Subject: Rolling robot for beach and marsh survey

Hello,

Our field group surveys beaches, mudflats and marsh edges, where wheeled robots bog down or end up on their backs. We want a ball-shaped robot that rolls along on a soft, air-filled skin and carries its own computer and radio. We need two a year.

It must go through a 700 mm hatch, and two people must be able to lift it, so 45 kg at most. We want 20 km/h on firm level ground, a gradient of 1 in 10, and steering both ways while it rolls. It will meet 30 mm stones, and knocks of 5 g when pumped hard. No fall may leave it stranded. It works outdoors in the wet, to IP67, and has to float.

The skin works between 0.2 and 0.35 bar. We fill it from a 1/4 inch air hose on an 8 bar line, and a forgotten hose must not burst it. On the move it should be able to soften itself by at least 0.04 bar.

Our field supply is 12 V. The robot should stand awake for 20 hours and recharge within 24 hours without being opened. The operator's handset must be able to cut the drives even if the computer has hung.

We will change sensors and repair things, so the works must come out and go back without cutting the skin.

We have about 30,000 euros for each robot, parts and shop time together, and no separate money for hard tooling. How and where the pieces are made is up to you.

Regards,
Field Robotics Group

**Design reasoning**

**What the ball has to do**

I plan for a mass of about 39 kg, of which some 13 kg is rolling shell and 26 kg hangs inside. On 1 in 10 a ball of 305 mm radius needs 39 × 9.81 × 0.305 × 0.0995 = 11.6 Nm. At 20 km/h it turns at 174 rpm.

The air carries the weight. At 0.2 bar the contact patch is 383 N / 0.02 N/mm² = 192 cm², which flattens the ball by 10 mm. A 5 g knock at 0.35 bar flattens it by 30 mm. The works must stay clear of both, and of a 30 mm stone on top of the first.

**A hanging weight, not a cart**

A cart driving round inside the skin is the obvious alternative. For the air alone to hold up 26 kg at 0.2 bar, its wheels would need 128 cm² of contact. Ordinary wheels would press the skin onto the stones. So an axle runs through the ball between two rigid hubs, and a pendulum hangs from it. Raising the pendulum forward rolls the ball; swinging it sideways tilts the axle, and the ball curves.

A 700 mm ball would use up the hatch and raise the climbing torque to 13.3 Nm. I take 610 mm, because a bought 600 mm exercise ball then serves as the airtight bladder, which suits the price.

**Two lobes that fold through a ring**

The works need a large opening. A seam round the rolling track would put the seal where the stones are, so I open the ball at the hubs. The pendulum is two lobes with an 86 mm slot between them, and the axle swings in that slot. Folded by 90 degrees, the pendulum lies along the axle. Its farthest points are then the steer motors' ends, 198 mm out and 27.5 mm to the side, or 199.9 mm from the axle. The rings have a bore radius of 202 mm. A much smaller hub would leave more soft skin, but the lobe plates are 356 mm wide.

Batteries and 20 mm steel cradles sit low; boards and controllers sit above. I estimate 22.5 kg at 100 mm below the axle, which gives 22 Nm of lifting torque. The pendulum reaches 254 mm and the bladder's inside is at 301 mm, so 47 mm is free.

**Two axes, one gearmotor**

Each axis has two 12 V brushless motors, each with a 9:1 planetary gearbox and a 24-tooth pinion on a 56-tooth gear: 21:1 in all. At 32 A a motor gives 0.8 Nm, so an axis gives 2 × 0.8 × 21 × 0.9 = 30 Nm lasting, against the 22 Nm that gravity can ask. For 2 s it gives 94 Nm. Free speed is 5676 / 21 = 270 rpm, or 31 km/h.

At peak each mesh carries 47 Nm / 35 mm = 1.34 kN. That puts about 230 MPa in the pinion's tooth roots, so pinions are case-hardened 16MnCr5 and gears are hardened 42CrMo4. One gearmotor and pinion for all four places saves design time and spares.

The drive gear is hollow and the 38 mm axle passes through it, which sets the 45 mm bearing bore. An 8 mm cross screw joins the two. Under the hanging weight the 6061 axle sees about 13 MPa beside that hole, and 65 MPa at 5 g. Each lobe turns on two 25 mm bearings with spacers between. Steering runs from −55 to 90 degrees, of which up to 25 each way is used on the move. A polyurethane buffer on the post that ties the lobes meets the axle 3.4 degrees past either end.

**Keeping the air in**

The axle is fixed to both hubs, so no seal turns. At each side the bladder is squeezed between a tongue and a groove in two aluminium rings. Bosses 0.75 mm high carry the screw load past its 1 mm wall, so it is squeezed by a quarter. A ball's wall can be 0.8 mm, though, which leaves 6%, so the bosses must be cut to each measured wall.

Each hub closes on an O-ring with 16 M3 screws. At 0.35 bar the air pulls with 4.97 kN, or 310 N a screw. At 0.5 bar, with the relief valve blowing, air and O-ring take up to 600 N, against about 1000 N of preload at 0.6 Nm. The screws stand inside the O-ring, so each needs a seal under its head.

The fill fitting has a 1.5 mm throttle. The other hub has a 5 mm relief valve set at 0.4 bar, which I estimate passes more than the throttled line feeds. To soften the ball, a compressor pumps shell air into two 0.4 litre tanks at 8 bar: 6.4 bar-litres out of less than 119 litres, or at least 0.05 bar.

**Making two a year**

The price and the volume rule out hard moulding tools. The eight nylon shapes, covers, trays, bridge and caps, are sintered from PA12 powder, which allows closed curves and bosses without supports. The skin is polyurethane cast round the clamped bladder, in half moulds routed from foam.

A hub milled from solid would start as a 33 kg disc, so hubs are spun from thick plate, heat-treated and then milled to size. Rings, plates, housing and cases are milled from 6061, with bearing and gearbox seats of each carrier cut in one set-up to hold the 50 mm gear centres. Turned pieces come from bar or tube; cradles and straps are laser-cut. Motors, gearboxes, bearings, valves and all electronics but one power board are bought.

**Power, leads and the stop**

Two 12 V, 20 Ah batteries in parallel hold 480 Wh. They can give 160 A lasting, against 138 A with all drives at rated torque. Contacts on the hub would need a slip ring, so four coils under one lobe charge through the skin. The ball is let down until it sinks into a charging bowl.

All wiring stays on the pendulum and the gear housing. Drive motor leads cross the steer joint in a free arch, and the lobes are wired together through a wedge that the axle never sweeps. A radio switch with its own link has a contact in series with the main relay's coil, so the handset drops all drives without the computer.

**Putting it together and opening it**

The bladder is clamped first and the skin cast on it, over a segmented core that comes out through the rings. The mechanism is built and tested on the bench, hung by one end of its axle so that it folds, and lowered in. Couplings are pinned on, then hubs, valves and caps follow. Repair is the same in reverse.

**Check against the brief**

- Size: met, 610 of 700 mm, and about 620 mm diagonally across the hub rims.
- Mass: met, 39.1 of 45 kg.
- 20 km/h: met on paper, with free speed 31 km/h and 2.6 × (1 − 174 / 270) = 0.92 Nm left in each motor at 20. Getting there takes about 9 s at an estimated 0.6 m/s².
- 1 in 10: met on paper, 11.6 of 22 Nm. With rolling losses I expect about 8 degrees to be the limit.
- Steering: met on paper both ways for gentle curves; sharp turns to be tested. At low speed the axle leans almost as far as the pendulum swings. The rims stand 310 mm from the centre, 46 degrees off the rolling track, and the flattened skin puts the ground at 295 mm, so a hub rim meets it at 46 − arccos(295 / 310) = 28 degrees, well short of the 55 that the joint allows each way. So the controllers keep the swing on the move to 25 degrees each way, at any speed, which leaves 295 − 310 × cos 21° = 6 mm under the rim.
- 30 mm stones: to be tested; at rest they use 40 of 47 mm. In a curve, a stone beside the track also reaches the hub rim from 46 − arccos(265 / 310) = 15 degrees of lean, so on rough ground the swing must stay below that, or the rims need rubber bumpers, and the test must include curves.
- 5 g: to be tested; the skin uses 30 of 47 mm. In a curve the rim strikes too, from 46 − arccos(275 / 310) = 18.5 degrees, so the lower swing or the bumpers are needed here as well.
- No stranding: missed on paper. The centre of mass is nearly 60 mm below the ball's centre, but the rims stand some 5 mm proud of the sphere. Tipping off a hub over its rim takes √(310² − 304²) = 61 mm, so the rims must be lowered or the cradles made heavier, and the result tested.
- Floating: met, 39 kg against about 119 litres.
- IP67: to be tested. Inside pressure exceeds that of 1 m of water even when softened.
- 0.35 bar and the forgotten hose: screws hold on paper; relief flow to be tested. The skin isn't shown to hold: 0.05 × 303 / (2 × 4) = 1.9 MPa at 0.5 bar makes soft PVC and polyurethane creep. Its growth must be worked out, and may call for a fabric layer.
- Softening: met on paper, 0.05 bar against 0.04.
- 12 V: met on board, missed for charging. The bowl that has to run from the field supply isn't in the model; its shape, its sending coils and their 12 V drive have to be worked out.
- 20 hours awake: met on paper, 24 hours at an estimated 20 W.
- Recharge: missed until there is a bowl; 16 hours at 30 W before losses, to be tested with it. The converter's 13.5 V must rise to about 14.4 V to fill LiFePO4 cells.
- Radio stop: met by the wiring.
- Works out with the skin whole: met on paper, with only 2 mm to spare at the motors' ends.
- Price: not shown; parts and shop time have yet to be costed against 30,000 euros. The shared gearmotor, exercise ball, foam moulds, spun hubs and printed nylon serve it.

Three more weak spots stay open. The model has no brake, so holding on a slope takes current, and once the drives are cut or back off there, 39 kg rolls away downhill. A safe stop is therefore missed. Before release the drive axis must get a brake that closes when its current is cut, without carrying the pendulum round, and its stopping distance from 20 km/h must be tested. Three things have to be worked out: its torque, above the 11.6 Nm of a 1 in 10 slope and well below the pendulum's 22 Nm; the heat of a stop, at least 39 × 5.56² / 2 = 600 J; and its place, as the stop buffer passes some 11 mm from the drive motors' ends. The sealed ball cools its motors poorly, so controllers back off when they are hot. How long it climbs 1 in 10 before that must be worked out; it may need a fan. And every charge means letting the ball down and refilling it, which the group has yet to be asked about.

design.py (build123d, millimetres) builds the pieces and their assembly, and ends with product, the parts list, where each made piece names the folder of its shop programs. Its other words: bodies: what moves as one, the first standing still; joins: how the copies of a body hold; joints: a tree, each at 0 in the pose drawn; stops: copies that meet at the end of a range; couples: gears, screws, belts and cables; rolls: how it runs on the floor; rocks: how it rocks; cables: drawn only; order: each copy with the way it comes from, and how far; show: about six seconds of the product at work; along: threaded on before the wire is fixed; yearly: how many are made in a year; spec: the ratings, loads, sizes and flows of such a product; drives: what moves each axis; unit: two parts of one bought reducer or screw. Part 1 of 3:

FILE: design.py
"""II: a soft, pressurised ball that a pendulum inside it drives and steers."""

import math
from functools import cache

from build123d import *


# Shell. Heights are measured along the axle from the ball's centre.
BALL_R = 305
SKIN_T = 3
BLADDER_T = 1  # an ordinary exercise ball's wall, 0.8 to 1.2
BLADDER_R = BALL_R - SKIN_T
RIM_R = 218
RING_BORE_R = 202
RING_T = 8
RING_EDGE = 1.5  # chamfer where the bladder leaves the inner ring
RING_LEAD_IN = 1  # for the pendulum, on its way in and out
OUTER_RING_AT = 209
BLADDER_SQUEEZE = 0.25
RING_STOP_D, RING_STOP_H, BLADDER_HOLE_D = 5.5, BLADDER_T - BLADDER_SQUEEZE, 6  # a boss at each rim screw takes its preload past the bladder
INNER_RING_AT = OUTER_RING_AT - RING_STOP_H - RING_T
HUB_AT = OUTER_RING_AT + RING_T
SKIN_LIP = (RIM_R + 1, HUB_AT - 1)  # the coat runs up the side of the outer ring
TONGUE_R, GROOVE_R, TONGUE_H = (211, 213.5), (209.5, 215), 1.5
GROOVE_ROOM = 0.25  # on each side of the bladder, for what the rings squeeze aside
RIM_SCREW_R, RIM_SCREWS = 206.5, 16
RING_SCREW_SUNK = 3.5  # a screw between each two hub screws holds the rings together while a hub is off
HUB_FLANGE_T, HUB_EDGE_R, HUB_FOOT_R = 6, 5, 3
HUB_SCREW_SEAT = HUB_AT + 3
DOME_R = 304
DOME_T, CROWN_T, HUB_COVE_R = 5, 8, 6.5
CROWN_AT = 298
CROWN_UNDER = CROWN_AT - CROWN_T
CORD, SEAL_GROOVE_W, SEAL_GROOVE_H = 2, 2.8, 1.5  # face seals, squeezed by a quarter
HUB_SEAL_R, CROWN_SEAL_R = 212.5, 47
CAP_R, CAP_H, CAP_EDGE_R = 57, 7, 6
CAP_WALL = 2.5
CAP_SCREW_R, CAP_SCREW_SEAT = 36, 3
PORT_R, PORT_ANGLE, PORT_D, PORT_HOLE_D = 34, 100, 12, 13
PORT_KEY, PORT_SOCKET_D = 13, 20  # the hexagon of a port's fitting, and room for its socket in the crown
FILL_THROTTLE_D, SHELL_RELIEF_BORE = 1.5, 5  # an 8 bar line fills at 3 g/s; the relief passes 4.7 g/s at 0.5 bar
G18_D, G18_PITCH, G18_CORE = 9.73, 0.907, 8.8  # pipe thread G1/8, ISO 228

# Axle and its couplings
AXLE_D, AXLE_BORE, AXLE_PLAY = 38, 30, 0.06  # turned from tube 40 x 5
COUPLING_D, COUPLING_T, COUPLING_BOSS_D, COUPLING_BOSS_L = 104, 14, 50, 30
COUPLING_PILOT_D, COUPLING_PILOT_H = 25, 4
COUPLING_AT = CROWN_UNDER - COUPLING_T - COUPLING_BOSS_L
AXLE_HALF = COUPLING_AT + COUPLING_BOSS_L - 1
AXLE_PIN_D, AXLE_PIN_UP, CROSS_LEAD_IN = 10, 14, 0.8
CROWN_SCREW_R, CROWN_SCREWS, CROWN_THREAD_L = 21, 6, 9

# Gearing of both axes, 9:1 planetary and 56:24 spur for 21:1 in all
MODULE, PINION_TEETH, GEAR_TEETH, FACE_W, BACKLASH = 1.25, 24, 56, 14, 0.06
GEARBOX_RATIO = 9
GEAR_CENTRES = MODULE * (PINION_TEETH + GEAR_TEETH) / 2
GEAR_TIP_D, PINION_TIP_D = MODULE * (GEAR_TEETH + 2), MODULE * (PINION_TEETH + 2)
GEARBOX_D, GEARBOX_L, GEARBOX_FLANGE_T, GEARBOX_PILOT_D, GEARBOX_SCREW_R = 52, 64, 6, 28, 20
OUTPUT_D, OUTPUT_SHOULDER, KEY_W, KEYWAY_TOP = 12, 11, 4, 7.8  # key 4 x 4, DIN 6885
MOTOR_D, MOTOR_L, MOTOR_SHAFT_D, MOTOR_SHAFT_L = 60, 58, 8, 32
MOTOR_SCREW_R, MOTOR_PILOT_D, UNF10_D, UNF10_PITCH = 25.4, 19, 4.83, 0.794  # CIM motor face, 10-32 UNF
MOTOR_LEAD_AT = 10
WALL_T = 7  # the walls that carry a gearbox

# Pitch module
HOUSING_HALF_W, HOUSING_HALF_L = 42, 25.5
HOUSING_TOP, HOUSING_SHOULDER, HOUSING_HIP, HOUSING_WAIST, HOUSING_BOTTOM = 46, 32, -38, -52, -82
HOUSING_SUMP_HALF_W, HOUSING_CORNER_R, HOUSING_WALL = 32, 6, 8
GEAR_ROOM_D, PINION_ROOM_D = 76, 38
CHEEK_SCREWS = [(s * x, y) for x, y in ((25, 34), (33, -34), (25, -75)) for s in (1, -1)]
CHEEK_DOWELS = [(s * 25.5, -56) for s in (1, -1)]
CHEEK_DOWEL_D, CHEEK_DOWEL_L, CHEEK_DOWEL_DEPTH = 6, 16, 9.5
CHEEK_BOSS_D, CHEEK_BOSS_H, CHEEK_LIP_D = 66, 3, 54
DRIVE_BEARING = (45, 58, 7)  # 6809 C3: pressed on the gear that turns, sliding in the cheek
DRIVE_BEARING_AT = HOUSING_HALF_L - CHEEK_BOSS_H
DRIVE_GEARBOX_AT = HOUSING_HALF_L + WALL_T
DRIVE_TEETH_AT = DRIVE_GEARBOX_AT - OUTPUT_SHOULDER - FACE_W
DRIVE_HUB_D, DRIVE_SHOULDER_D, DRIVE_HALF_L, END_PLAY = 62, 48.5, 31, 0.1
CROSS_SCREW_D, CROSS_SCREW_L, CROSS_SCREW_SEAT = 8, 45, 23  # shoulder screw, ISO 7379
ACCESS_D, ACCESS_SPOT_D, ACCESS_SPOT_AT = 19, 27, 43
TOP_HOLE_D, TOP_HOLE_DEPTH, TOP_HOLE_GRID, TOP_HOLE_ROW = 2.5, 6.5, (12, 38), (17, 24)  # small blind holes round the access port
SENSOR_SCREW_X = 20.5

# Steer joint. Heights are measured along the steer axis from the ball's centre
SLOT_HALF, PLATE_T, PLATE_FLOOR, PINION_FLOOR = 43, 20, 4, 3
PLATE_TOP = SLOT_HALF + PLATE_T
STEER_TEETH_AT = 51
STEER_GEARBOX_AT = STEER_TEETH_AT + FACE_W + OUTPUT_SHOULDER
STEER_BEARING = (25, 37, 7)  # 6805: both rings slide on, and a spacer stands between each pair
STEER_BEARING_AT, SPACER_L, SPACER_D = 71, 17, 28.5
SPACER_BORE, SPACER_EDGE, OUTER_SPACER_D, OUTER_SPACER_BORE = 25.2, 0.2, 36.8, 33.5
STEER_STACK_TOP = STEER_BEARING_AT + 2 * STEER_BEARING[2] + SPACER_L
TOWER_TOP = STEER_STACK_TOP + 2 * END_PLAY
TRUNNION_NECK_D, TRUNNION_PILOT_D, TRUNNION_PILOT_H, TRUNNION_BORE, TRUNNION_BORE_L = 60, 20, 3, 14, 46
TRUNNION_SCREW_R, TRUNNION_SCREW_ANGLE, TRUNNION_SCREW_SEAT, TRUNNION_DOWEL_D = 24, 35, 11.5, 5
TRUNNION_WINDOW_D, TRUNNION_WINDOW_R = 12, 21.5
TRUNNION_CAP_T, TRUNNION_CAP_SCREW_R, TRUNNION_CAP_SINK_D, TRUNNION_CAP_THREAD_L = 5, 8.5, 6.8, 8
MAGNET_D, MAGNET_T, MAGNET_POCKET_D = 6, 3, 6.1
CASE_R, CASE_NOSE_R, CASE_PINION_ROOM_D, CASE_LIP_D, CASE_SCREW_PITCH, CASE_DOWEL_X = 50, 30, 50, 34.5, 62, 44
TRUNNION_DOWEL_DEPTH, CASE_DOWEL_DEPTH = 8, 10
TOWER_W, TOWER_H, TOWER_CORNER_R, TOWER_SCREW_PITCH = 50, 46, 6, 34
RETAINER_T, RETAINER_BORE = 6, 34.5
STEER_RANGE = (-55, 90)  # on the move the controllers keep it to 25 degrees each way; 90 is the fold that takes it through a ring

# Pendulum lobes: x across, y up, z along the steer axis
LOBE_R, REACH, NOSE_R, COVER_T, COVER_BLEND_R, EDGE_R = 189, 254, 214, 2.5, 40, 12
PLATE_HALF_W, PLATE_R, POCKET_R = 178, 246, 7
BATTERY, BATTERY_Y, BATTERY_CORNER_R = (165, 110, 86), -139, 7
BATTERY_TOP = SLOT_HALF + PLATE_FLOOR + BATTERY[2]
BAY_X, BAY_POCKETS_Y = (104, 161), ((-29, -13), (-97, -43), (-146, -111))
RIB_Y, RIB_SCREWS_X = (-36, -104), (-102, -154)
WINDOW_X, WINDOW_Y = (56, 90), (-76, -14)
# Seen from the pendulum, the axle leaves two wedges unswept: the tie post stands in the lower, the harness crosses in the upper
WEDGE_ANGLE = sum(STEER_RANGE) / 2
POST_D, POST_SEAT, POST_R = 24, 3, 218
POST_SEAT_D, POST_THREAD_L = POST_D + 0.3, 23
BUFFER_D, BUFFER_BORE, BUFFER_L = 68, 23.2, 50
HARNESS_R, HARNESS_WINDOW, WINDOW_CORNER_R, CABLE_EDGE_R = 169, (24, 38), 7.5, 1.2
# A motor's leads run as one bunch; a drive's bunch is clipped to its cheek and to a tray, and arches over the housing between the two
BUNCH_D, BUNCH_BEND_R = 11, 20
CLIP_W, CLIP_BAND, CLIP_REACH, CHEEK_CLIP_SCREW = 10, 1.2, 17, (16, 38)
TRAY_CLIP_R, TRAY_CLIP_LAG, RISER_R, RISER_WINDOW = 140, 12, 164, (15, 28)
CRADLE_T, CRADLE_R, CRADLE_TOP, CRADLE_HALF_W, CRADLE_SCREW = 20, 236, -150, 160, (126, -170)
STRAP_T, STRAP_W, STRAP_Y, STRAP_HALF_IN, STRAP_FOOT, STRAP_SCREW_X = 3, 24, -135, 83.5, 103, 96
PAD_L, PAD_T, PAD_GAP, PAD_X = 40, 6, 4, 55
TANK_D, TANK_X, TANK_Y = 58, 117, (-146, 32)
TANK_CLIP_W, TANK_CLIP_BAND, TANK_CLIP_SCREW_X = 14, 2.5, 154
TANK_Z = PLATE_TOP + TANK_CLIP_BAND + TANK_D / 2
MANIFOLD_X, MANIFOLD_Y, MANIFOLD_H = (-128, -96), (-112, -15), 28
PASSAGE_X, PASSAGE_Z, PASSAGE_L, MANIFOLD_PORTS_Y = -117, 13, 91, (-34, -56, -78, -100)
TRAY_T, TRAY_LIP_T, TRAY_LIP_W, TRAY_LIP_Y, TRAY_SCREWS_X, SEAM = 3, 4, 16, -13, (84, 150), 0.3
TRAY_FLOOR, TRAY_BOSS_TOP, TRAY_RIB_L = SLOT_HALF + TRAY_T, 55, 68
SCALLOP_ANGLE, SCALLOP_R, SCALLOP_DEPTH = 33, 55, 7
COVER_BOSS_D, COVER_SEAT = 13, 4
BELLY_SCREWS = [(s * 168, y) for s in (1, -1) for y in (-22, -135)]
BELLY_HOLE_D = 4.8  # coarse clearance, ISO 273, for the print's shrinkage across the lobe
NOSE_SCREW, CREST_SCREW, CREST_TAB_AT = (51, 197), (21, 8), 180
NOSE_MOUTH_AT = 105  # from here on a nose screw's well is open to the outside, so its wall ends 2 mm thick
MOTOR_HOLE_D = 70
COIL_D, COIL_T, COIL_SIDE, COIL_RISES = 40, 3, 5.5, (26, 37)
DECK_AT, DECK_T, DECK_HALF_W, DECK_Y = 122, 4, 66, (-14, 92)
ARCH_Y, ARCH_T, ARCH_X, ARCH_SCREW_X, REAR_POST, REAR_SCREW_X = 80, 8, (54, 135), 143, (61, 18), 73
CONTROLLER, CONTROLLER_AT = (70, 35, 25), (46, 38)
EAR, EAR_T = 10, 3  # the fixing lugs of the electrical units
BOARD, BOARD_T, BOARD_CORNER_R, BOARD_AT, BOARD_HOLES = (88, 64), 1.6, 2, (0, 88), (80, 56)
PLUG_X, PLUG_Y = (-30, -19, -8.5, 1.5, 11), 25  # supply, compressor, valve, relay, computer
SENSOR_PLUG_X, SENSOR_PLUG_Y = 32, (17, 9.5, 2, -5.5)  # charge current, tank pressure, shell pressure, steer encoder
MODULE_AT, MODULE_USB = (7.5, -21), (24, 6)  # the board's microcontroller, and how far along it and how high its socket's mouth is
COMPUTER, COMPUTER_AT, COMPUTER_HOLES = (85, 56), (-52, 151), (77, 48)
# Units on the trays: length, width, height, and where they stand
ROUTER, ROUTER_AT = (58, 58, 24), (112, 116)
RADIO_SWITCH, RADIO_SWITCH_AT = (56, 34, 24), (-116, 102)
BAROMETER, BAROMETER_AT = (24, 20, 14), (-117, 40)
BREAKER, BREAKER_AT = (54, 44, 36), (80, 155)
RELAY, RELAY_AT = (46, 42, 36), (5.5, 155)
FUSE_BLOCK, FUSE_BLOCK_AT = (105, 40, 36), (15, 108)
NEGATIVE_BUS, NEGATIVE_BUS_AT = (84, 22, 16), (0, 68)
AUX_FUSES, AUX_FUSES_AT = (60, 22, 36), (122, 104)
CONVERTER, CONVERTER_AT = (56, 34, 20), (-118, 108)
CURRENT_SENSOR, CURRENT_SENSOR_AT = (30, 22, 14), (-117, 40)
STUD_D, AUX_STUD_D, STUD_H, BARRIER_T = 8, 5, 12, 2

# Screws: pitch, tap drill, clearance hole, counterbore; head diameter and key of ISO 4762
THREAD = {3: (0.5, 2.5, 3.4, 6.2), 4: (0.7, 3.3, 4.5, 8), 5: (0.8, 4.2, 5.5, 9.5), 6: (1, 5, 6.6, 11), 8: (1.25, 6.8, 9, 14), 10: (1.5, 8.5, 11, 18)}
M3_DEPTH, M4_DEPTH, M5_DEPTH, M6_DEPTH, G18_DEPTH = 6.5, 11, 13, 12, 9  # of blind threads
M3_SUNK, M4_SUNK, M5_SUNK, M10_SUNK = 3.2, 4.2, 4, 10.5  # how deep counterbores go
CAP_HEAD = {3: (5.5, 2.5), 4: (7, 3), 5: (8.5, 4), 6: (10, 5), 10: (16, 8)}
TAPPING_D, TAPPING_PILOT, INSERT_D, INSERT_L = 2.9, 2.3, 5, 8
LEAD_IN, SLIP, PILOT_PLAY = 0.5, 0.02, 0.04
JOURNAL_PRESS, SEAT_PLAY, DOWEL_PRESS, PIN_PRESS = 0.015, 0.015, 0.02, 0.03  # m5 journals, H7 seats, and pins in aluminium
UP = (Align.CENTER, Align.CENTER, Align.MIN)
DOWN = (Align.CENTER, Align.CENTER, Align.MAX)


def polar(radius, angle):
    return radius * math.cos(math.radians(angle)), radius * math.sin(math.radians(angle))


def ring_of(radius, count, start=0.0):
    return [polar(radius, start + k * 360 / count) for k in range(count)]


def grid(across, along, centre=(0, 0)):
    return [(centre[0] + sx * across / 2, centre[1] + sy * along / 2) for sx in (1, -1) for sy in (1, -1)]


def at_height(points, z):
    return [(x, y, z) for x, y in points]


def leg(hypotenuse, other):
    return math.sqrt(hypotenuse**2 - other**2)


def hanging(radius, angle):
    """A place on the pendulum, so many degrees to the side of plumb."""
    return polar(radius, angle - 90)


def ears(size, centre):
    return [(centre[0] + s * (size[0] + EAR) / 2, centre[1]) for s in (1, -1)]


def wedge(side):
    """The upper wedge on a tray, with y along it; side is 1 on the control tray and -1 on the power tray."""
    return Rot(0, 0, -side * WEDGE_ANGLE)


def riser(side):
    """The line along which a drive's bunch leaves its loop and rises through a tray."""
    return wedge(side) * Rot(0, 0, TRAY_CLIP_LAG)


def tray_clip(side):
    return riser(side) * Pos(CLIP_REACH, TRAY_CLIP_R, SLOT_HALF) * Rot(0, 180, 0)


HUB_SCREWS = ring_of(RIM_SCREW_R, RIM_SCREWS, 180 / RIM_SCREWS)
RING_SCREWS = ring_of(RIM_SCREW_R, RIM_SCREWS)
CAP_SCREWS = ring_of(CAP_SCREW_R, 4, PORT_ANGLE + 45)
CROWN_HOLES = ring_of(CROWN_SCREW_R, CROWN_SCREWS, PORT_ANGLE + 30)
PORT = polar(PORT_R, PORT_ANGLE)
PINION_AT = (0, -GEAR_CENTRES)
GEARBOX_SCREWS = [(x, y - GEAR_CENTRES) for x, y in ring_of(GEARBOX_SCREW_R, 4, 45)]
TRUNNION_SCREWS = [polar(TRUNNION_SCREW_R, a + s * TRUNNION_SCREW_ANGLE) for a in (90, 270) for s in (1, -1)]
TRUNNION_DOWEL = (0, -TRUNNION_SCREW_R)
TRUNNION_WINDOWS = ring_of(TRUNNION_WINDOW_R, 2)
TRUNNION_CAP_SCREWS = ring_of(TRUNNION_CAP_SCREW_R, 3, 90)
CASE_SCREWS = grid(CASE_SCREW_PITCH, CASE_SCREW_PITCH)
CASE_DOWELS = [(s * CASE_DOWEL_X, 0) for s in (1, -1)]
TOWER_SCREWS = grid(TOWER_SCREW_PITCH, TOWER_SCREW_PITCH)
SENSOR_SCREWS = [(s * SENSOR_SCREW_X, 0) for s in (1, -1)]
TOP_HOLES = grid(*TOP_HOLE_GRID) + [(s * x, 0) for s in (1, -1) for x in TOP_HOLE_ROW]
POST_HOLES = [hanging(POST_R, s * WEDGE_ANGLE) for s in (-1, 1)]  # one for each lobe
CRADLE_SCREWS = [(s * CRADLE_SCREW[0], CRADLE_SCREW[1]) for s in (1, -1)]
STRAP_SCREWS = [(s * STRAP_SCREW_X, STRAP_Y) for s in (1, -1)]
TRAY_SCREWS = [(s * x, TRAY_LIP_Y / 2) for s in (1, -1) for x in TRAY_SCREWS_X]
TANK_CLIP_SCREWS = [(TANK_CLIP_SCREW_X, y) for y in RIB_Y]
RIB_SCREWS = [(x, y) for x in RIB_SCREWS_X for y in RIB_Y]
PLATE_M4_HOLES = STRAP_SCREWS + TRAY_SCREWS + RIB_SCREWS + BELLY_SCREWS
NOSE_SCREWS = [(s * NOSE_SCREW[0], NOSE_SCREW[1]) for s in (1, -1)]
CREST_SCREWS = [(s * CREST_SCREW[0], CREST_SCREW[1]) for s in (1, -1)]
BRIDGE_SCREWS = [(s * x, y) for s in (1, -1) for x, y in ((ARCH_SCREW_X, ARCH_Y), (REAR_SCREW_X, REAR_POST[1]))]
CONTROLLER_PLACES = [(s * CONTROLLER_AT[0], CONTROLLER_AT[1]) for s in (1, -1)]
CONTROLLER_SCREWS = [(x, y + s * (CONTROLLER[0] + EAR) / 2) for x, y in CONTROLLER_PLACES for s in (1, -1)]
BOARD_SCREWS = grid(*BOARD_HOLES, BOARD_AT) + grid(*COMPUTER_HOLES, COMPUTER_AT)
CONTROL_UNIT_SCREWS = ears(ROUTER, ROUTER_AT) + ears(RADIO_SWITCH, RADIO_SWITCH_AT) + ears(BAROMETER, BAROMETER_AT)
POWER_UNIT_SCREWS = (ears(BREAKER, BREAKER_AT) + ears(RELAY, RELAY_AT) + ears(FUSE_BLOCK, FUSE_BLOCK_AT) + ears(NEGATIVE_BUS, NEGATIVE_BUS_AT)
                     + ears(CONVERTER, CONVERTER_AT) + ears(CURRENT_SENSOR, CURRENT_SENSOR_AT) + ears(AUX_FUSES, AUX_FUSES_AT))
COIL_SEATS = [Rot(rise * -1, 0, 0) * Rot(0, 0, s * COIL_SIDE) * Pos(0, COIL_T + 1 - REACH, 0) * Rot(90, 0, 0) for rise in COIL_RISES for s in (1, -1)]


def half_section(*corners):
    """The sketch of a turned piece from its corners (radius, height)."""
    with BuildSketch(Plane.XZ) as section:
        with BuildLine():
            Polyline(*corners, close=True)
        make_face()
    return section.sketch


def tube_section(bore, outside, low, high, edge=LEAD_IN):
    """The half section of a tube with its four edges broken."""
    a, b = bore / 2, outside / 2
    return half_section((a + edge, low), (b - edge, low), (b, low + edge), (b, high - edge), (b - edge, high), (a + edge, high), (a, high - edge), (a, low + edge))


def tapped_hole(size, depth):
    """A blind thread, drilled three pitches deeper than it is tapped."""
    pitch, core = THREAD[size][:2]
    Hole(size / 2, depth)
    Hole(core / 2, depth + 3 * pitch)


def screw_hole(size, counterbore_depth, depth=None):
    CounterBoreHole(THREAD[size][2] / 2, THREAD[size][3] / 2, counterbore_depth, depth)


def lead_in(diameter, size=LEAD_IN):
    """Chamfers the mouth of a bore."""
    Cone(diameter / 2 - size, diameter / 2 + size, 2 * size, align=DOWN, mode=Mode.SUBTRACT)


def gear_outline(teeth, z=0.0):
    """Involute teeth of 20 degrees with a round root; one tooth points along +x."""
    pitch_r, pressure = MODULE * teeth / 2, math.radians(20)
    base_r, root_r, tip_r = pitch_r * math.cos(pressure), pitch_r - 1.25 * MODULE, pitch_r + MODULE
    start_r = max(base_r, root_r + 0.35 * MODULE)
    involute = lambda a: math.tan(a) - a
    half = lambda r: math.degrees((math.pi * MODULE / 2 - BACKLASH) / (2 * pitch_r) + involute(pressure) - involute(math.acos(base_r / r)))
    radii, step = [start_r + (tip_r - start_r) * (k / 4) ** 1.5 for k in range(5)], 360 / teeth
    with BuildSketch(Plane.XY.offset(z)) as outline:
        with BuildLine():
            for a in (k * step for k in range(teeth)):
                Spline(*[polar(r, a - half(r)) for r in radii])
                ThreePointArc(polar(tip_r, a - half(tip_r)), polar(tip_r, a), polar(tip_r, a + half(tip_r)))
                Spline(*[polar(r, a + half(r)) for r in reversed(radii)])
                ThreePointArc(polar(start_r, a + half(start_r)), polar(root_r, a + step / 2), polar(start_r, a + step - half(start_r)))
        make_face()
    return outline.sketch


# ---- Shell

def skin_section():
    """The outside of the coat: a sphere that runs out along a tangent into a lip round each outer ring."""
    lip_r, lip_z = SKIN_LIP
    runout = polar(BALL_R, math.degrees(math.atan2(lip_z, lip_r) - math.acos(BALL_R / math.hypot(lip_r, lip_z))))
    with BuildSketch(Plane.XZ) as section:
        with BuildLine():
            ThreePointArc(runout, (BALL_R, 0), (runout[0], -runout[1]))
            Polyline((runout[0], -runout[1]), (lip_r, -lip_z), (RIM_R, -lip_z), (RIM_R, -OUTER_RING_AT))
            ThreePointArc((RIM_R, -OUTER_RING_AT), (BLADDER_R, 0), (RIM_R, OUTER_RING_AT))
            Polyline((RIM_R, OUTER_RING_AT), (RIM_R, lip_z), SKIN_LIP, runout)
        make_face()
    return section.sketch


def make_skin():
    with BuildPart() as skin:
        revolve(skin_section(), Axis.Z)
    return skin.part


def make_bladder():
    # An exercise ball with its poles cut out, drawn as the rings clamp it
    outer, inner, inner_r = OUTER_RING_AT, OUTER_RING_AT - BLADDER_T, BLADDER_R - BLADDER_T
    tongue, groove = (TONGUE_R[0] - GROOVE_ROOM, TONGUE_R[1] + GROOVE_ROOM), (GROOVE_R[0] + GROOVE_ROOM, GROOVE_R[1] - GROOVE_ROOM)
    with BuildPart() as bladder:
        with BuildSketch(Plane.XZ):
            with BuildLine():
                for s in (1, -1):
                    Polyline(*[(r, s * z) for r, z in (
                        (RIM_R, outer), (tongue[1], outer), (tongue[1], outer - TONGUE_H), (tongue[0], outer - TONGUE_H), (tongue[0], outer),
                        (RING_BORE_R, outer), (RING_BORE_R, inner), (groove[0], inner), (groove[0], inner - TONGUE_H),
                        (groove[1], inner - TONGUE_H), (groove[1], inner), (leg(inner_r, inner), inner))])
                ThreePointArc((RIM_R, outer), (BLADDER_R, 0), (RIM_R, -outer))
                ThreePointArc((leg(inner_r, inner), inner), (inner_r, 0), (leg(inner_r, inner), -inner))
            make_face()
        revolve(axis=Axis.Z)
        with Locations(*[p for z in (outer, -outer) for p in at_height(HUB_SCREWS + RING_SCREWS, z)]):
            Hole(BLADDER_HOLE_D / 2, 2 * BLADDER_T)
    return bladder.part


def make_inner_ring():
    with BuildPart() as ring:
        revolve(half_section((RING_BORE_R, RING_LEAD_IN), (RING_BORE_R + RING_LEAD_IN, 0), (RIM_R, 0), (RIM_R, RING_T - RING_EDGE), (RIM_R - RING_EDGE, RING_T), (GROOVE_R[1], RING_T),
                             (GROOVE_R[1], RING_T - TONGUE_H), (GROOVE_R[0], RING_T - TONGUE_H), (GROOVE_R[0], RING_T), (RING_BORE_R, RING_T)), Axis.Z)
        with Locations(*at_height(HUB_SCREWS + RING_SCREWS, RING_T)):
            Cylinder(RING_STOP_D / 2, RING_STOP_H, align=UP)
            Hole(3 / 2)
    return ring.part


def make_outer_ring():
    with BuildPart() as ring:
        revolve(half_section((RING_BORE_R, 0), (TONGUE_R[0], 0), (TONGUE_R[0], -TONGUE_H), (TONGUE_R[1], -TONGUE_H), (TONGUE_R[1], 0),
                             (RIM_R, 0), (RIM_R, RING_T), (RING_BORE_R + RING_LEAD_IN, RING_T), (RING_BORE_R, RING_T - RING_LEAD_IN)), Axis.Z)
        with Locations(*HUB_SCREWS):
            Hole(THREAD[3][2] / 2)
        with Locations(*at_height(RING_SCREWS, RING_T)):
            screw_hole(3, RING_SCREW_SUNK)
    return ring.part


def hub_section():
    """Half the hub, about the ball's centre: flange, dome and flat crown."""
    face, inner_r = HUB_AT + HUB_FLANGE_T, DOME_R - DOME_T
    foot, crown = (leg(DOME_R, face), face), (leg(DOME_R, CROWN_AT), CROWN_AT)
    eaves, ceiling = (RING_BORE_R, leg(inner_r, RING_BORE_R)), (leg(inner_r, CROWN_UNDER), CROWN_UNDER)
    with BuildSketch(Plane.XZ) as section:
        with BuildLine():
            Polyline(eaves, (RING_BORE_R, HUB_AT), (RIM_R, HUB_AT), (RIM_R, face), foot)
            ThreePointArc(foot, polar(DOME_R, 60), crown)
            Polyline(crown, (COUPLING_PILOT_D / 2, CROWN_AT), (COUPLING_PILOT_D / 2, CROWN_UNDER), ceiling)
            ThreePointArc(ceiling, polar(inner_r, 60), eaves)
        make_face()
        fillet(section.vertices().sort_by_distance((RIM_R, face))[0], HUB_EDGE_R)
        fillet(section.vertices().sort_by_distance(foot)[0], HUB_FOOT_R)
        for corner in (eaves, ceiling):
            fillet(section.vertices().sort_by_distance(corner)[0], HUB_COVE_R)
    return section.sketch


def make_hub():
    with BuildPart() as hub:
        revolve(hub_section(), Axis.Z)
        revolve(seal_groove(HUB_SEAL_R, HUB_AT, HUB_AT + SEAL_GROOVE_H), Axis.Z, mode=Mode.SUBTRACT)
        with Locations(*at_height(HUB_SCREWS, HUB_AT + HUB_FLANGE_T)):
            screw_hole(3, HUB_AT + HUB_FLANGE_T - HUB_SCREW_SEAT, HUB_FLANGE_T + 2)
        with Locations(*at_height(CROWN_HOLES, CROWN_AT)):
            Hole(THREAD[5][2] / 2, CROWN_T)
        with Locations(*at_height(CAP_SCREWS, CROWN_AT)):
            Hole(THREAD[3][2] / 2, CROWN_T)
        with Locations((*PORT, CROWN_AT)):
            Hole(PORT_SOCKET_D / 2, CROWN_T)
        with Locations(Pos(0, 0, CROWN_UNDER) * Rot(180, 0, 0)):
            lead_in(COUPLING_PILOT_D)
    return hub.part


def seal_groove(radius, low, high):
    a, b = radius - SEAL_GROOVE_W / 2, radius + SEAL_GROOVE_W / 2
    return half_section((a, low), (b, low), (b, high), (a, high))


def make_cap():
    with BuildPart() as cap:
        Cylinder(CAP_R, CAP_H, align=UP)
        fillet(cap.edges().filter_by(GeomType.CIRCLE).sort_by(Axis.Z)[-1], CAP_EDGE_R)
        Cylinder(CROWN_SCREW_R + 5, CAP_H - CAP_WALL, align=UP, mode=Mode.SUBTRACT)  # room for the crown screws
        with Locations(*at_height(CAP_SCREWS, CAP_H)):
            screw_hole(3, CAP_H - CAP_SCREW_SEAT)
        with Locations(PORT):
            Hole(PORT_HOLE_D / 2)
    return cap.part


def make_axle():
    with BuildPart() as axle:
        revolve(tube_section(AXLE_BORE, AXLE_D, -AXLE_HALF, AXLE_HALF), Axis.Z)
        with Locations(Plane.XZ):
            Hole((CROSS_SCREW_D + SLIP) / 2)
            with Locations(*[(0, s * (COUPLING_AT + AXLE_PIN_UP)) for s in (1, -1)]):
                Hole((AXLE_PIN_D + SLIP) / 2)
        with Locations(Plane(origin=(0, AXLE_D / 2, 0), z_dir=(0, 1, 0))):
            lead_in(CROSS_SCREW_D + SLIP, CROSS_LEAD_IN)
    return axle.part


def make_coupling():
    bore, boss, flange, pilot = (AXLE_D + AXLE_PLAY) / 2, COUPLING_BOSS_D / 2, COUPLING_D / 2, (COUPLING_PILOT_D - PILOT_PLAY) / 2
    under, top, c = COUPLING_BOSS_L, COUPLING_BOSS_L + COUPLING_T, LEAD_IN
    with BuildPart() as coupling:
        revolve(half_section((0, under), (bore, under), (bore, 2 * c), (bore + 2 * c, 0), (boss - c, 0), (boss, c), (boss, under), (flange - c, under), (flange, under + c),
                             (flange, top - c), (flange - c, top), (pilot, top), (pilot, top + COUPLING_PILOT_H - c), (pilot - c, top + COUPLING_PILOT_H), (0, top + COUPLING_PILOT_H)), Axis.Z)
        revolve(seal_groove(CROWN_SEAL_R, top - SEAL_GROOVE_H, top), Axis.Z, mode=Mode.SUBTRACT)
        with Locations(*at_height(CROWN_HOLES, top)):
            tapped_hole(5, CROWN_THREAD_L)
        with Locations(*at_height(CAP_SCREWS, top)):
            tapped_hole(3, M3_DEPTH)
        with Locations((*PORT, top)):
            Hole(G18_D / 2, COUPLING_T)
        with Locations(Plane.XZ), Locations((0, AXLE_PIN_UP)):
            Hole((AXLE_PIN_D - PIN_PRESS) / 2)
    return coupling.part


# ---- Pitch module

def housing_outline(z=0.0):
    """The pitch housing and its cheeks seen along the axle."""
    side = [(HOUSING_HALF_W, HOUSING_SHOULDER), (HOUSING_HALF_W, HOUSING_HIP), (HOUSING_SUMP_HALF_W, HOUSING_WAIST), (HOUSING_SUMP_HALF_W, HOUSING_BOTTOM)]
    with BuildSketch(Plane.XY.offset(z)) as outline:
        with BuildLine():
            Polyline(*side, *[(-x, y) for x, y in reversed(side)])
            ThreePointArc((-HOUSING_HALF_W, HOUSING_SHOULDER), (0, HOUSING_TOP), side[0])
        make_face()
        fillet(outline.vertices().filter_by(lambda v: abs(v.Y - HOUSING_WAIST) > 1), HOUSING_CORNER_R / 2)
        fillet(outline.vertices().filter_by(lambda v: abs(v.Y - HOUSING_WAIST) < 1), 2 * HOUSING_CORNER_R)
    return outline.sketch


def gear_room(pinion_room_d, z=0.0):
    """Room for a gear and the pinion below it."""
    with BuildSketch(Plane.XY.offset(z)) as room:
        Circle(GEAR_ROOM_D / 2)
        with Locations(PINION_AT):
            Circle(pinion_room_d / 2)
    return room.sketch


def housing_side(side):
    """The face that takes a trunnion, with y still up."""
    return Plane(origin=(side * HOUSING_HALF_W, 0, 0), x_dir=(0, 0, -side), z_dir=(side, 0, 0))


def make_pitch_housing():
    with BuildPart() as housing:
        extrude(housing_outline(), HOUSING_HALF_L, both=True)
        extrude(gear_room(PINION_ROOM_D), HOUSING_HALF_L, both=True, mode=Mode.SUBTRACT)
        for s in (1, -1):
            with Locations(*at_height(CHEEK_DOWELS, s * HOUSING_HALF_L)):
                Hole((CHEEK_DOWEL_D - DOWEL_PRESS) / 2, CHEEK_DOWEL_DEPTH)
            with Locations(*[Pos(x, y, s * HOUSING_HALF_L) for x, y in CHEEK_SCREWS]):
                tapped_hole(4, M4_DEPTH)
            with Locations(housing_side(s)):
                Hole(TRUNNION_PILOT_D / 2, HOUSING_WALL)
                lead_in(TRUNNION_PILOT_D)
                with Locations(*TRUNNION_SCREWS):
                    Hole(5 / 2, 15)
                with Locations(TRUNNION_DOWEL):
                    Hole((TRUNNION_DOWEL_D - DOWEL_PRESS) / 2, TRUNNION_DOWEL_DEPTH)
        with Locations(Plane(origin=(0, HOUSING_TOP, 0), x_dir=(1, 0, 0), z_dir=(0, 1, 0))):
            CounterBoreHole(ACCESS_D / 2, ACCESS_SPOT_D / 2, HOUSING_TOP - ACCESS_SPOT_AT, 14)
            with Locations(*TOP_HOLES):
                Hole(TOP_HOLE_D / 2, TOP_HOLE_DEPTH)
        with Locations(Plane.XZ.offset(-HOUSING_BOTTOM)), Locations(*SENSOR_SCREWS):
            tapped_hole(3, M3_DEPTH)
    return housing.part


def gearbox_seat(z):
    """Pilot and screw holes for a gearbox that stands on the face at z."""
    with Locations(PINION_AT):
        Hole(GEARBOX_PILOT_D / 2)
    with Locations((*PINION_AT, z)):
        lead_in(GEARBOX_PILOT_D)
    with Locations(*[Pos(x, y, z - WALL_T) * Rot(180, 0, 0) for x, y in GEARBOX_SCREWS]):
        screw_hole(4, M4_SUNK, WALL_T)


def make_cheek():
    with BuildPart() as cheek:
        extrude(housing_outline(), WALL_T)
        Cylinder(CHEEK_BOSS_D / 2, CHEEK_BOSS_H, align=DOWN)
        with Locations(Pos(0, 0, -CHEEK_BOSS_H) * Rot(180, 0, 0)):
            CounterBoreHole(CHEEK_LIP_D / 2, (DRIVE_BEARING[1] + SEAT_PLAY) / 2, DRIVE_BEARING[2] + END_PLAY)
            lead_in(DRIVE_BEARING[1] + SEAT_PLAY)
        gearbox_seat(WALL_T)
        with Locations(*at_height(CHEEK_SCREWS, WALL_T)):
            screw_hole(4, M4_SUNK)
        with Locations(*CHEEK_DOWELS):
            Hole((CHEEK_DOWEL_D + SLIP) / 2)
        with Locations(CHEEK_CLIP_SCREW):
            Hole(4 / 2)
    return cheek.part


def make_drive_gear():
    bore, journal, shoulder, c = (AXLE_D + AXLE_PLAY) / 2, (DRIVE_BEARING[0] + JOURNAL_PRESS) / 2, DRIVE_BEARING_AT, LEAD_IN
    half = [(DRIVE_HUB_D / 2, DRIVE_TEETH_AT + FACE_W), (DRIVE_SHOULDER_D / 2, DRIVE_TEETH_AT + FACE_W), (DRIVE_SHOULDER_D / 2, shoulder), (journal, shoulder),
            (journal, DRIVE_HALF_L - c), (journal - c, DRIVE_HALF_L), (bore + 2 * c, DRIVE_HALF_L), (bore, DRIVE_HALF_L - 2 * c)]
    with BuildPart() as gear:
        for s in (1, -1):
            extrude(gear_outline(GEAR_TEETH, s * DRIVE_TEETH_AT), FACE_W, dir=(0, 0, s))
        Hole(bore + 1)
        revolve(half_section(*half, *[(r, -z) for r, z in reversed(half)]), Axis.Z)
        with Locations(Plane(origin=(0, CROSS_SCREW_SEAT, 0), z_dir=(0, 1, 0))):
            Cylinder(THREAD[8][3] / 2, DRIVE_HUB_D / 2 - CROSS_SCREW_SEAT, align=UP, mode=Mode.SUBTRACT)
            Cylinder((CROSS_SCREW_D + SLIP) / 2, CROSS_SCREW_L + 1, align=DOWN, mode=Mode.SUBTRACT)
            Hole(6 / 2)
    return gear.part


def make_pinion():
    with BuildPart() as pinion:
        extrude(gear_outline(PINION_TEETH), FACE_W)
        Hole((OUTPUT_D + SLIP) / 2)
        with Locations((0, 0, FACE_W)):
            lead_in(OUTPUT_D + SLIP)
        Box(KEYWAY_TOP, KEY_W, FACE_W, align=(Align.MIN, Align.CENTER, Align.MIN), mode=Mode.SUBTRACT)
    return pinion.part


def make_trunnion():
    # The fixed gear of the steer joint and its journal in one
    teeth, shoulder, end = (z - HOUSING_HALF_W for z in (STEER_TEETH_AT, STEER_BEARING_AT, STEER_STACK_TOP - 2 * END_PLAY))
    bore, pilot, neck, journal, c = TRUNNION_BORE / 2, (TRUNNION_PILOT_D - PILOT_PLAY) / 2, TRUNNION_NECK_D / 2, STEER_BEARING[0] / 2, LEAD_IN
    with BuildPart() as trunnion:
        extrude(gear_outline(GEAR_TEETH, teeth), FACE_W)
        revolve(half_section((0, -TRUNNION_PILOT_H), (pilot - c, -TRUNNION_PILOT_H), (pilot, c - TRUNNION_PILOT_H), (pilot, 0), (neck - c, 0), (neck, c), (neck, teeth + FACE_W),
                             (SPACER_D / 2, teeth + FACE_W), (SPACER_D / 2, shoulder), (journal, shoulder), (journal, end - c), (journal - c, end), (0, end)), Axis.Z)
        with Locations((0, 0, -TRUNNION_PILOT_H)):
            Hole(bore, TRUNNION_BORE_L)
        with Locations(*at_height(TRUNNION_SCREWS, teeth + FACE_W)):
            screw_hole(5, teeth + FACE_W - TRUNNION_SCREW_SEAT)
        with Locations(TRUNNION_DOWEL):
            Hole((TRUNNION_DOWEL_D + SLIP) / 2)
        with Locations(*TRUNNION_WINDOWS):
            Hole(TRUNNION_WINDOW_D / 2)
        with Locations(*at_height(TRUNNION_CAP_SCREWS, end)):
            tapped_hole(3, TRUNNION_CAP_THREAD_L)
    return trunnion.part


def make_bearing_spacer():
    with BuildPart() as spacer:
        revolve(tube_section(SPACER_BORE, SPACER_D, 0, SPACER_L, SPACER_EDGE), Axis.Z)
    return spacer.part


def make_outer_spacer():
    with BuildPart() as spacer:
        revolve(tube_section(OUTER_SPACER_BORE, OUTER_SPACER_D, 0, SPACER_L, SPACER_EDGE), Axis.Z)
    return spacer.part


def make_trunnion_cap():
    with BuildPart() as cap:
        Cylinder(SPACER_D / 2, TRUNNION_CAP_T, align=UP)
        with Locations(*at_height(TRUNNION_CAP_SCREWS, TRUNNION_CAP_T)):
            CounterSinkHole(THREAD[3][2] / 2, TRUNNION_CAP_SINK_D / 2, counter_sink_angle=90)
        with Locations((0, 0, TRUNNION_CAP_T)):
            Hole(MAGNET_POCKET_D / 2, MAGNET_T)
    return cap.part


# ---- Pendulum

def tower_outline(z=0.0):
    with BuildSketch(Plane.XY.offset(z)) as outline:
        RectangleRounded(TOWER_W, TOWER_H, TOWER_CORNER_R)
    return outline.sketch


def case_outline():
    slope = math.degrees(math.asin((CASE_R - CASE_NOSE_R) / GEAR_CENTRES))
    upper, lower = polar(CASE_R, -slope), Vector(polar(CASE_NOSE_R, -slope)) + Vector(PINION_AT)
    with BuildSketch() as outline:
        with BuildLine():
            ThreePointArc(upper, (0, CASE_R), (-upper[0], upper[1]))
            Line((-upper[0], upper[1]), (-lower.X, lower.Y))
            ThreePointArc((-lower.X, lower.Y), (0, -GEAR_CENTRES - CASE_NOSE_R), lower)
            Line(lower, upper)
        make_face()
    return outline.sketch


def make_steer_case():
    deck, top = STEER_GEARBOX_AT - PLATE_TOP, TOWER_TOP - PLATE_TOP
    with BuildPart() as case:
        extrude(case_outline(), deck)
        extrude(tower_outline(deck), top - deck)
        extrude(gear_room(CASE_PINION_ROOM_D), deck - WALL_T, mode=Mode.SUBTRACT)
        with Locations((0, 0, top)):
            CounterBoreHole(CASE_LIP_D / 2, (STEER_BEARING[1] + SEAT_PLAY) / 2, TOWER_TOP - STEER_BEARING_AT)
            lead_in(STEER_BEARING[1] + SEAT_PLAY)
        gearbox_seat(deck)
        with Locations(*at_height(CASE_SCREWS, deck)):
            screw_hole(5, M5_SUNK, deck)
        with Locations(*CASE_DOWELS):
            Hole((TRUNNION_DOWEL_D + SLIP) / 2)
        with Locations(*at_height(TOWER_SCREWS, top)):
            tapped_hole(3, M3_DEPTH)
    return case.part


def make_retainer():
    with BuildPart() as retainer:
        extrude(tower_outline(), RETAINER_T)
        Hole(RETAINER_BORE / 2)
        with Locations(*at_height(TOWER_SCREWS, RETAINER_T)):
            screw_hole(3, M3_SUNK)
        with Locations(*SENSOR_SCREWS):
            Hole(3 / 2)
    return retainer.part


def plate_outline(z=0.0):
    with BuildSketch(Plane.XY.offset(z)) as outline:
        Circle(PLATE_R)
        Rectangle(2 * PLATE_HALF_W, REACH, align=(Align.CENTER, Align.MAX), mode=Mode.INTERSECT)
        fillet(outline.vertices().filter_by(lambda v: v.Y < -1 and abs(v.X) > 1), COVER_BLEND_R)
        Circle(CASE_R)
        fillet(outline.vertices().filter_by(lambda v: abs(v.Y) < 1 and abs(v.X) < CASE_R + 1), POCKET_R)
    return outline.sketch


def panel(x, y):
    """A pocket with round corners between two x and two y."""
    with Locations((sum(x) / 2, sum(y) / 2)):
        RectangleRounded(abs(x[1] - x[0]), abs(y[1] - y[0]), POCKET_R)


def plate_pockets(z=0.0):
    with BuildSketch(Plane.XY.offset(z)) as pockets:
        with Locations((0, BATTERY_Y)):
            RectangleRounded(BATTERY[0] + 1, BATTERY[1] + 1, POCKET_R)
        for s in (1, -1):
            for y in BAY_POCKETS_Y:
                panel([s * x for x in BAY_X], y)
    return pockets.sketch


def plate_windows():
    with BuildSketch() as windows:
        for s in (1, -1):
            panel([s * x for x in WINDOW_X], WINDOW_Y)
    return windows.sketch


def make_lobe_plate():
    with BuildPart() as plate:
        extrude(plate_outline(), PLATE_T)
        fillet(plate.edges().group_by(Axis.Z)[0].filter_by(lambda e: e.center().Y < -1), EDGE_R)
        extrude(plate_pockets(PLATE_FLOOR), PLATE_T, mode=Mode.SUBTRACT)
        extrude(plate_windows(), PLATE_T, mode=Mode.SUBTRACT)
        Hole(GEAR_ROOM_D / 2)
        with Locations((*PINION_AT, PINION_FLOOR)):
            Cylinder(PINION_ROOM_D / 2, PLATE_T, align=UP, mode=Mode.SUBTRACT)
        with Locations(*at_height(POST_HOLES, PLATE_T)):
            screw_hole(10, M10_SUNK)
        with Locations(*POST_HOLES):
            Hole(POST_SEAT_D / 2, POST_SEAT)
        with Locations(*at_height(CASE_SCREWS + TANK_CLIP_SCREWS, PLATE_T)):
            tapped_hole(5, M5_DEPTH)
        with Locations(*at_height(CASE_DOWELS, PLATE_T)):
            Hole((TRUNNION_DOWEL_D - DOWEL_PRESS) / 2, CASE_DOWEL_DEPTH)
        with Locations(*at_height(CRADLE_SCREWS, PLATE_T)):
            tapped_hole(6, M6_DEPTH)
        with Locations(*at_height(PLATE_M4_HOLES, PLATE_T)):
            tapped_hole(4, M4_DEPTH)
    return plate.part


def make_tie_post():
    half, r = SLOT_HALF + POST_SEAT, POST_D / 2
    with BuildPart() as post:
        Cylinder(r, 2 * half)
        chamfer(post.edges().filter_by(GeomType.CIRCLE), LEAD_IN)
        with Locations((0, 0, half), (0, 0, -half)):
            tapped_hole(10, POST_THREAD_L)
    return post.part


def make_buffer():
    # It meets the axle 3.4 degrees past each end of the range, and takes some 20 J in half its wall
    with BuildPart() as buffer:
        Cylinder(BUFFER_D / 2, BUFFER_L)
        Hole(BUFFER_BORE / 2)
    return buffer.part


def cradle_outline():
    with BuildSketch() as outline:
        Circle(CRADLE_R)
        with Locations((0, CRADLE_TOP)):
            Rectangle(2 * CRADLE_HALF_W, REACH, align=(Align.CENTER, Align.MAX), mode=Mode.INTERSECT)
        with Locations((0, BATTERY_Y)):
            RectangleRounded(BATTERY[0] + 2, BATTERY[1] + 2, POCKET_R, mode=Mode.SUBTRACT)
        fillet(outline.vertices().filter_by(lambda v: v.Y > CRADLE_TOP - 1), 3)
    return outline.sketch


def make_battery_cradle():
    # It holds the battery's lower end; being steel, it puts the pendulum's centre of mass some 100 mm below the axle
    with BuildPart() as cradle:
        extrude(cradle_outline(), CRADLE_T)
        with Locations(*CRADLE_SCREWS):
            Hole(THREAD[6][2] / 2)
    return cradle.part


STRAP_RISE = BATTERY_TOP + PAD_GAP - PLATE_TOP


def make_battery_strap():
    web, crest, t = STRAP_HALF_IN + STRAP_T / 2, STRAP_RISE + STRAP_T / 2, STRAP_T
    with BuildPart() as strap:
        with BuildSketch(Plane.XZ):
            with BuildLine():
                FilletPolyline((-STRAP_FOOT, t / 2), (-web, t / 2), (-web, crest), (web, crest), (web, t / 2), (STRAP_FOOT, t / 2), radius=1.5 * t)
            trace(line_width=t)
        extrude(amount=STRAP_W / 2, both=True)
        with Locations(*[(x, 0) for x, _ in STRAP_SCREWS]):
            Hole(THREAD[4][2] / 2)
    return strap.part


def make_battery_pad():
    # Sponge at its free thickness; strap and battery squeeze it by a third, next to the strap's legs
    with BuildPart() as pad:
        Box(PAD_L, STRAP_W, PAD_T, align=UP)
    return pad.part


def make_manifold():
    with BuildPart() as manifold:
        with Locations((sum(MANIFOLD_X) / 2 - PASSAGE_X, 0)):
            Box(MANIFOLD_X[1] - MANIFOLD_X[0], MANIFOLD_Y[1] - MANIFOLD_Y[0], MANIFOLD_H, align=(Align.CENTER, Align.MAX, Align.MIN))
        with Locations(Plane(origin=(0, 0, PASSAGE_Z), z_dir=(0, 1, 0))):
            Hole(G18_CORE / 2, PASSAGE_L)
            Hole(G18_D / 2, G18_DEPTH)
        with Locations(*[(0, y - MANIFOLD_Y[1], MANIFOLD_H) for y in MANIFOLD_PORTS_Y]):
            Hole(G18_CORE / 2, MANIFOLD_H - PASSAGE_Z)
            Hole(G18_D / 2, G18_DEPTH)
        with Locations(*[(RIB_SCREWS_X[0] - PASSAGE_X, y - MANIFOLD_Y[1], MANIFOLD_H) for y in RIB_Y]):
            screw_hole(4, MANIFOLD_H - COVER_SEAT)
    return manifold.part


@cache
def nose_body(wall=0.0):
    """The upper end of a lobe, or the room inside its cover: a cylinder blended into a sphere."""
    with BuildPart() as body:
        with Locations(Pos(0, 0, PLATE_TOP) * Rot(0, 0, -90)):
            Sphere(NOSE_R - wall)
        Cylinder(LOBE_R - wall, 2 * REACH, rotation=(90, 0, -90), mode=Mode.INTERSECT)
        with Locations((0, -10, PLATE_TOP - 10)):
            Box(2 * REACH, REACH, REACH, align=(Align.CENTER, Align.MIN, Align.MIN), mode=Mode.INTERSECT)
        fillet(body.edges().filter_by(GeomType.BSPLINE), COVER_BLEND_R - wall)
    return body.part


@cache
def belly_body(wall=0.0):
    """The lower end of a lobe, or the room inside its cover."""
    side, end = LOBE_R - wall, REACH - wall
    with BuildPart() as body:
        with BuildSketch() as section:
            Circle(end)
            Rectangle(side, REACH + 1, align=(Align.MIN, Align.MAX), mode=Mode.INTERSECT)
            fillet(section.vertices().sort_by_distance((side, -leg(end, side)))[0], COVER_BLEND_R - wall)
        revolve(axis=Axis.Y, revolution_arc=-180)
    return body.part

def nose_outline(inset=0.0, z=0.0):
    """The nose seen along the steer axis."""
    with BuildSketch(Plane.XY.offset(z)) as outline:
        Circle(NOSE_R - inset)
        with Locations((0, inset)):
            Rectangle(2 * (PLATE_HALF_W - inset), REACH, align=(Align.CENTER, Align.MIN), mode=Mode.INTERSECT)
        fillet(outline.vertices().filter_by(lambda v: v.Y > inset + 1), COVER_BLEND_R - inset)
    return outline.sketch


def scallop(side, play=0.0):
    """Where a tongue of the nose cover dips into the rim of the tray."""
    place = Rot(0, 0, -side * SCALLOP_ANGLE) * Pos(0, NOSE_R, PLATE_TOP + SCALLOP_R - SCALLOP_DEPTH) * Rot(90, 0, 0)
    return place * Solid.make_cylinder(SCALLOP_R + play, 20, Plane.XY.offset(-10))


def tray_windows(side):
    """The ways through a tray's floor, for the harness and for a drive's bunch."""
    with BuildPart() as windows:
        for place, size in ((wedge(side) * Pos(0, HARNESS_R), HARNESS_WINDOW), (riser(side) * Pos(0, RISER_R), RISER_WINDOW)):
            with BuildSketch(Plane.XY.offset(SLOT_HALF)), Locations(place):
                RectangleRounded(*size, min(WINDOW_CORNER_R, size[0] / 2 - 1))
        extrude(amount=TRAY_T)
    return windows.part


def tray(side, bosses):
    """The floor of a lobe's nose, with a screw boss at each of the places."""
    with BuildPart() as outside:
        extrude(nose_outline(z=SLOT_HALF), PLATE_T)
        fillet(outside.edges().group_by(Axis.Z)[0].filter_by(lambda e: e.center().Y > 1), EDGE_R)
    with BuildPart() as inside:
        extrude(nose_outline(TRAY_T, TRAY_FLOOR), PLATE_T)
        fillet(inside.edges().group_by(Axis.Z)[0].filter_by(lambda e: e.center().Y > TRAY_T + 1), EDGE_R - TRAY_T)
        Cylinder(CASE_R + 1 + TRAY_T, REACH, mode=Mode.SUBTRACT)
        with BuildSketch(Plane.XY.offset(SLOT_HALF)):
            with Locations(*NOSE_SCREWS):
                Circle(COVER_BOSS_D / 2)
            Rectangle(2 * (CASE_R + POCKET_R + TRAY_T + 1), 2 * (POCKET_R + TRAY_T + 1))
            with Locations(*[(s * x, 0) for s in (1, -1) for x in TRAY_SCREWS_X]):
                Rectangle(TRAY_T, 2 * TRAY_RIB_L)
        extrude(amount=PLATE_T + 5, mode=Mode.SUBTRACT)
        with BuildSketch(Plane.XY.offset(SLOT_HALF)):
            with Locations(*BRIDGE_SCREWS, *bosses):
                Circle(4)
            with Locations(tuple(tray_clip(side).position)[:2]):
                Circle(COVER_BOSS_D / 2)
        extrude(amount=TRAY_BOSS_TOP - SLOT_HALF, mode=Mode.SUBTRACT)
    with BuildPart() as floor:
        add(outside.part)
        add(inside.part, mode=Mode.SUBTRACT)
        add(tray_windows(side), mode=Mode.SUBTRACT)
        fillet(floor.edges(Select.LAST).filter_by(Axis.Z, reverse=True), CABLE_EDGE_R)  # nothing sharp where cables pass
        Cylinder(CASE_R + 1, REACH, mode=Mode.SUBTRACT)
        Box(2 * (CASE_R + POCKET_R + 1), 2 * (POCKET_R + 1), REACH, mode=Mode.SUBTRACT)
        with BuildSketch(Plane.XY.offset(PLATE_TOP)):
            with Locations(*[(x, 0) for x, _ in TRAY_SCREWS]):
                Rectangle(TRAY_LIP_W, -2 * TRAY_LIP_Y)
        extrude(amount=TRAY_LIP_T)
        add([scallop(s, SEAM) for s in (1, -1)], mode=Mode.SUBTRACT)
        with Locations(*TRAY_SCREWS):
            Hole(THREAD[4][2] / 2)
        with Locations(*at_height(NOSE_SCREWS, PLATE_TOP), tray_clip(side)):
            Hole(INSERT_D / 2, INSERT_L + 2)
        with Locations(*at_height(BRIDGE_SCREWS + bosses, TRAY_BOSS_TOP)):
            Hole(TAPPING_PILOT / 2, 9)
    return floor.part


def make_control_tray():
    return tray(1, BOARD_SCREWS + CONTROL_UNIT_SCREWS)


def make_power_tray():
    return tray(-1, POWER_UNIT_SCREWS)


def make_bridge():
    # A deck for the motor controllers on two arches and two posts
    rise, under, span = DECK_AT + DECK_T - TRAY_BOSS_TOP, DECK_AT - TRAY_BOSS_TOP, ARCH_X[1] - DECK_HALF_W
    with BuildPart() as bridge:
        with BuildSketch(Plane.XZ.offset(-ARCH_Y)):
            with Locations((DECK_HALF_W, 0)):
                Ellipse(span, rise, align=(Align.CENTER, Align.CENTER))
                Rectangle(span, rise, align=(Align.MIN, Align.MIN), mode=Mode.INTERSECT)
            with BuildSketch(Plane.XY, mode=Mode.PRIVATE) as window:
                with Locations((DECK_HALF_W, 0)):
                    Ellipse(span - 11, rise - 11)
                with Locations((DECK_HALF_W, 5)):
                    Rectangle(span, rise, align=(Align.MIN, Align.MIN), mode=Mode.INTERSECT)
            add(window.sketch, mode=Mode.SUBTRACT)
            with Locations((ARCH_X[0], 0)):
                Rectangle(DECK_HALF_W - ARCH_X[0], rise, align=(Align.MIN, Align.MIN))
                Rectangle(ARCH_SCREW_X + 6 - ARCH_X[0], EAR_T, align=(Align.MIN, Align.MIN))
        extrude(amount=ARCH_T / 2, both=True)
        with Locations(REAR_POST):
            Box(10, 10, under, align=UP)
            Box(REAR_SCREW_X + 6 - REAR_POST[0], 10, EAR_T, align=(Align.MIN, Align.CENTER, Align.MIN))
        mirror(about=Plane.YZ)
        with BuildSketch(Plane.XY.offset(under)):
            with Locations((0, sum(DECK_Y) / 2)):
                RectangleRounded(2 * DECK_HALF_W, DECK_Y[1] - DECK_Y[0], 4)
            with Locations(*[(0, y) for y in (8, 39, 70)]):
                Circle(12, mode=Mode.SUBTRACT)
        extrude(amount=DECK_T)
        with Locations(*at_height(CONTROLLER_SCREWS, under)):
            Cylinder(4, 5, align=DOWN)
            Hole(TAPPING_PILOT / 2, 6)
        with Locations(*BRIDGE_SCREWS):
            Hole(THREAD[3][2] / 2, EAR_T)
    return bridge.part


def boss_columns(places, low):
    """Columns that rise from the height low to beyond the cover."""
    with BuildPart() as columns:
        with Locations(*at_height(places, low)):
            Cylinder(COVER_BOSS_D / 2, LOBE_R, align=UP)
    return columns.part


@cache
def make_right_nose_cover():
    with BuildPart() as room:
        add(nose_body(COVER_T))
        add([boss_columns([NOSE_SCREW], 0), boss_columns([CREST_SCREW], CREST_TAB_AT)], mode=Mode.SUBTRACT)
    with BuildPart() as tongue:
        extrude(nose_outline(z=PLATE_TOP), -SCALLOP_DEPTH)
        extrude(nose_outline(COVER_T, PLATE_TOP), -SCALLOP_DEPTH, mode=Mode.SUBTRACT)
        add(scallop(1), mode=Mode.INTERSECT)
    with BuildPart() as cover:
        add(nose_body())
        with Locations((SEAM / 2, SEAM, PLATE_TOP)):
            Box(REACH, REACH, REACH, align=Align.MIN, mode=Mode.INTERSECT)
        add(room.part, mode=Mode.SUBTRACT)
        add(tongue.part)
        with Locations((*NOSE_SCREW, LOBE_R)):
            screw_hole(4, LOBE_R - PLATE_TOP - COVER_SEAT)
        with BuildSketch(Plane(origin=(*NOSE_SCREW, NOSE_MOUTH_AT), x_dir=(0, 0, 1), z_dir=(*NOSE_SCREW, 0))):
            SlotOverall(LOBE_R - NOSE_MOUTH_AT, THREAD[4][3], align=(Align.MIN, Align.CENTER))
        extrude(amount=COVER_BOSS_D, mode=Mode.SUBTRACT)
        with Locations((*CREST_SCREW, LOBE_R)):
            screw_hole(4, LOBE_R - CREST_TAB_AT - COVER_T, 2 * COVER_BOSS_D)
    return cover.part


def make_left_nose_cover():
    with BuildPart() as cover:
        add(make_right_nose_cover())
        mirror(about=Plane.YZ, mode=Mode.REPLACE)
    return cover.part
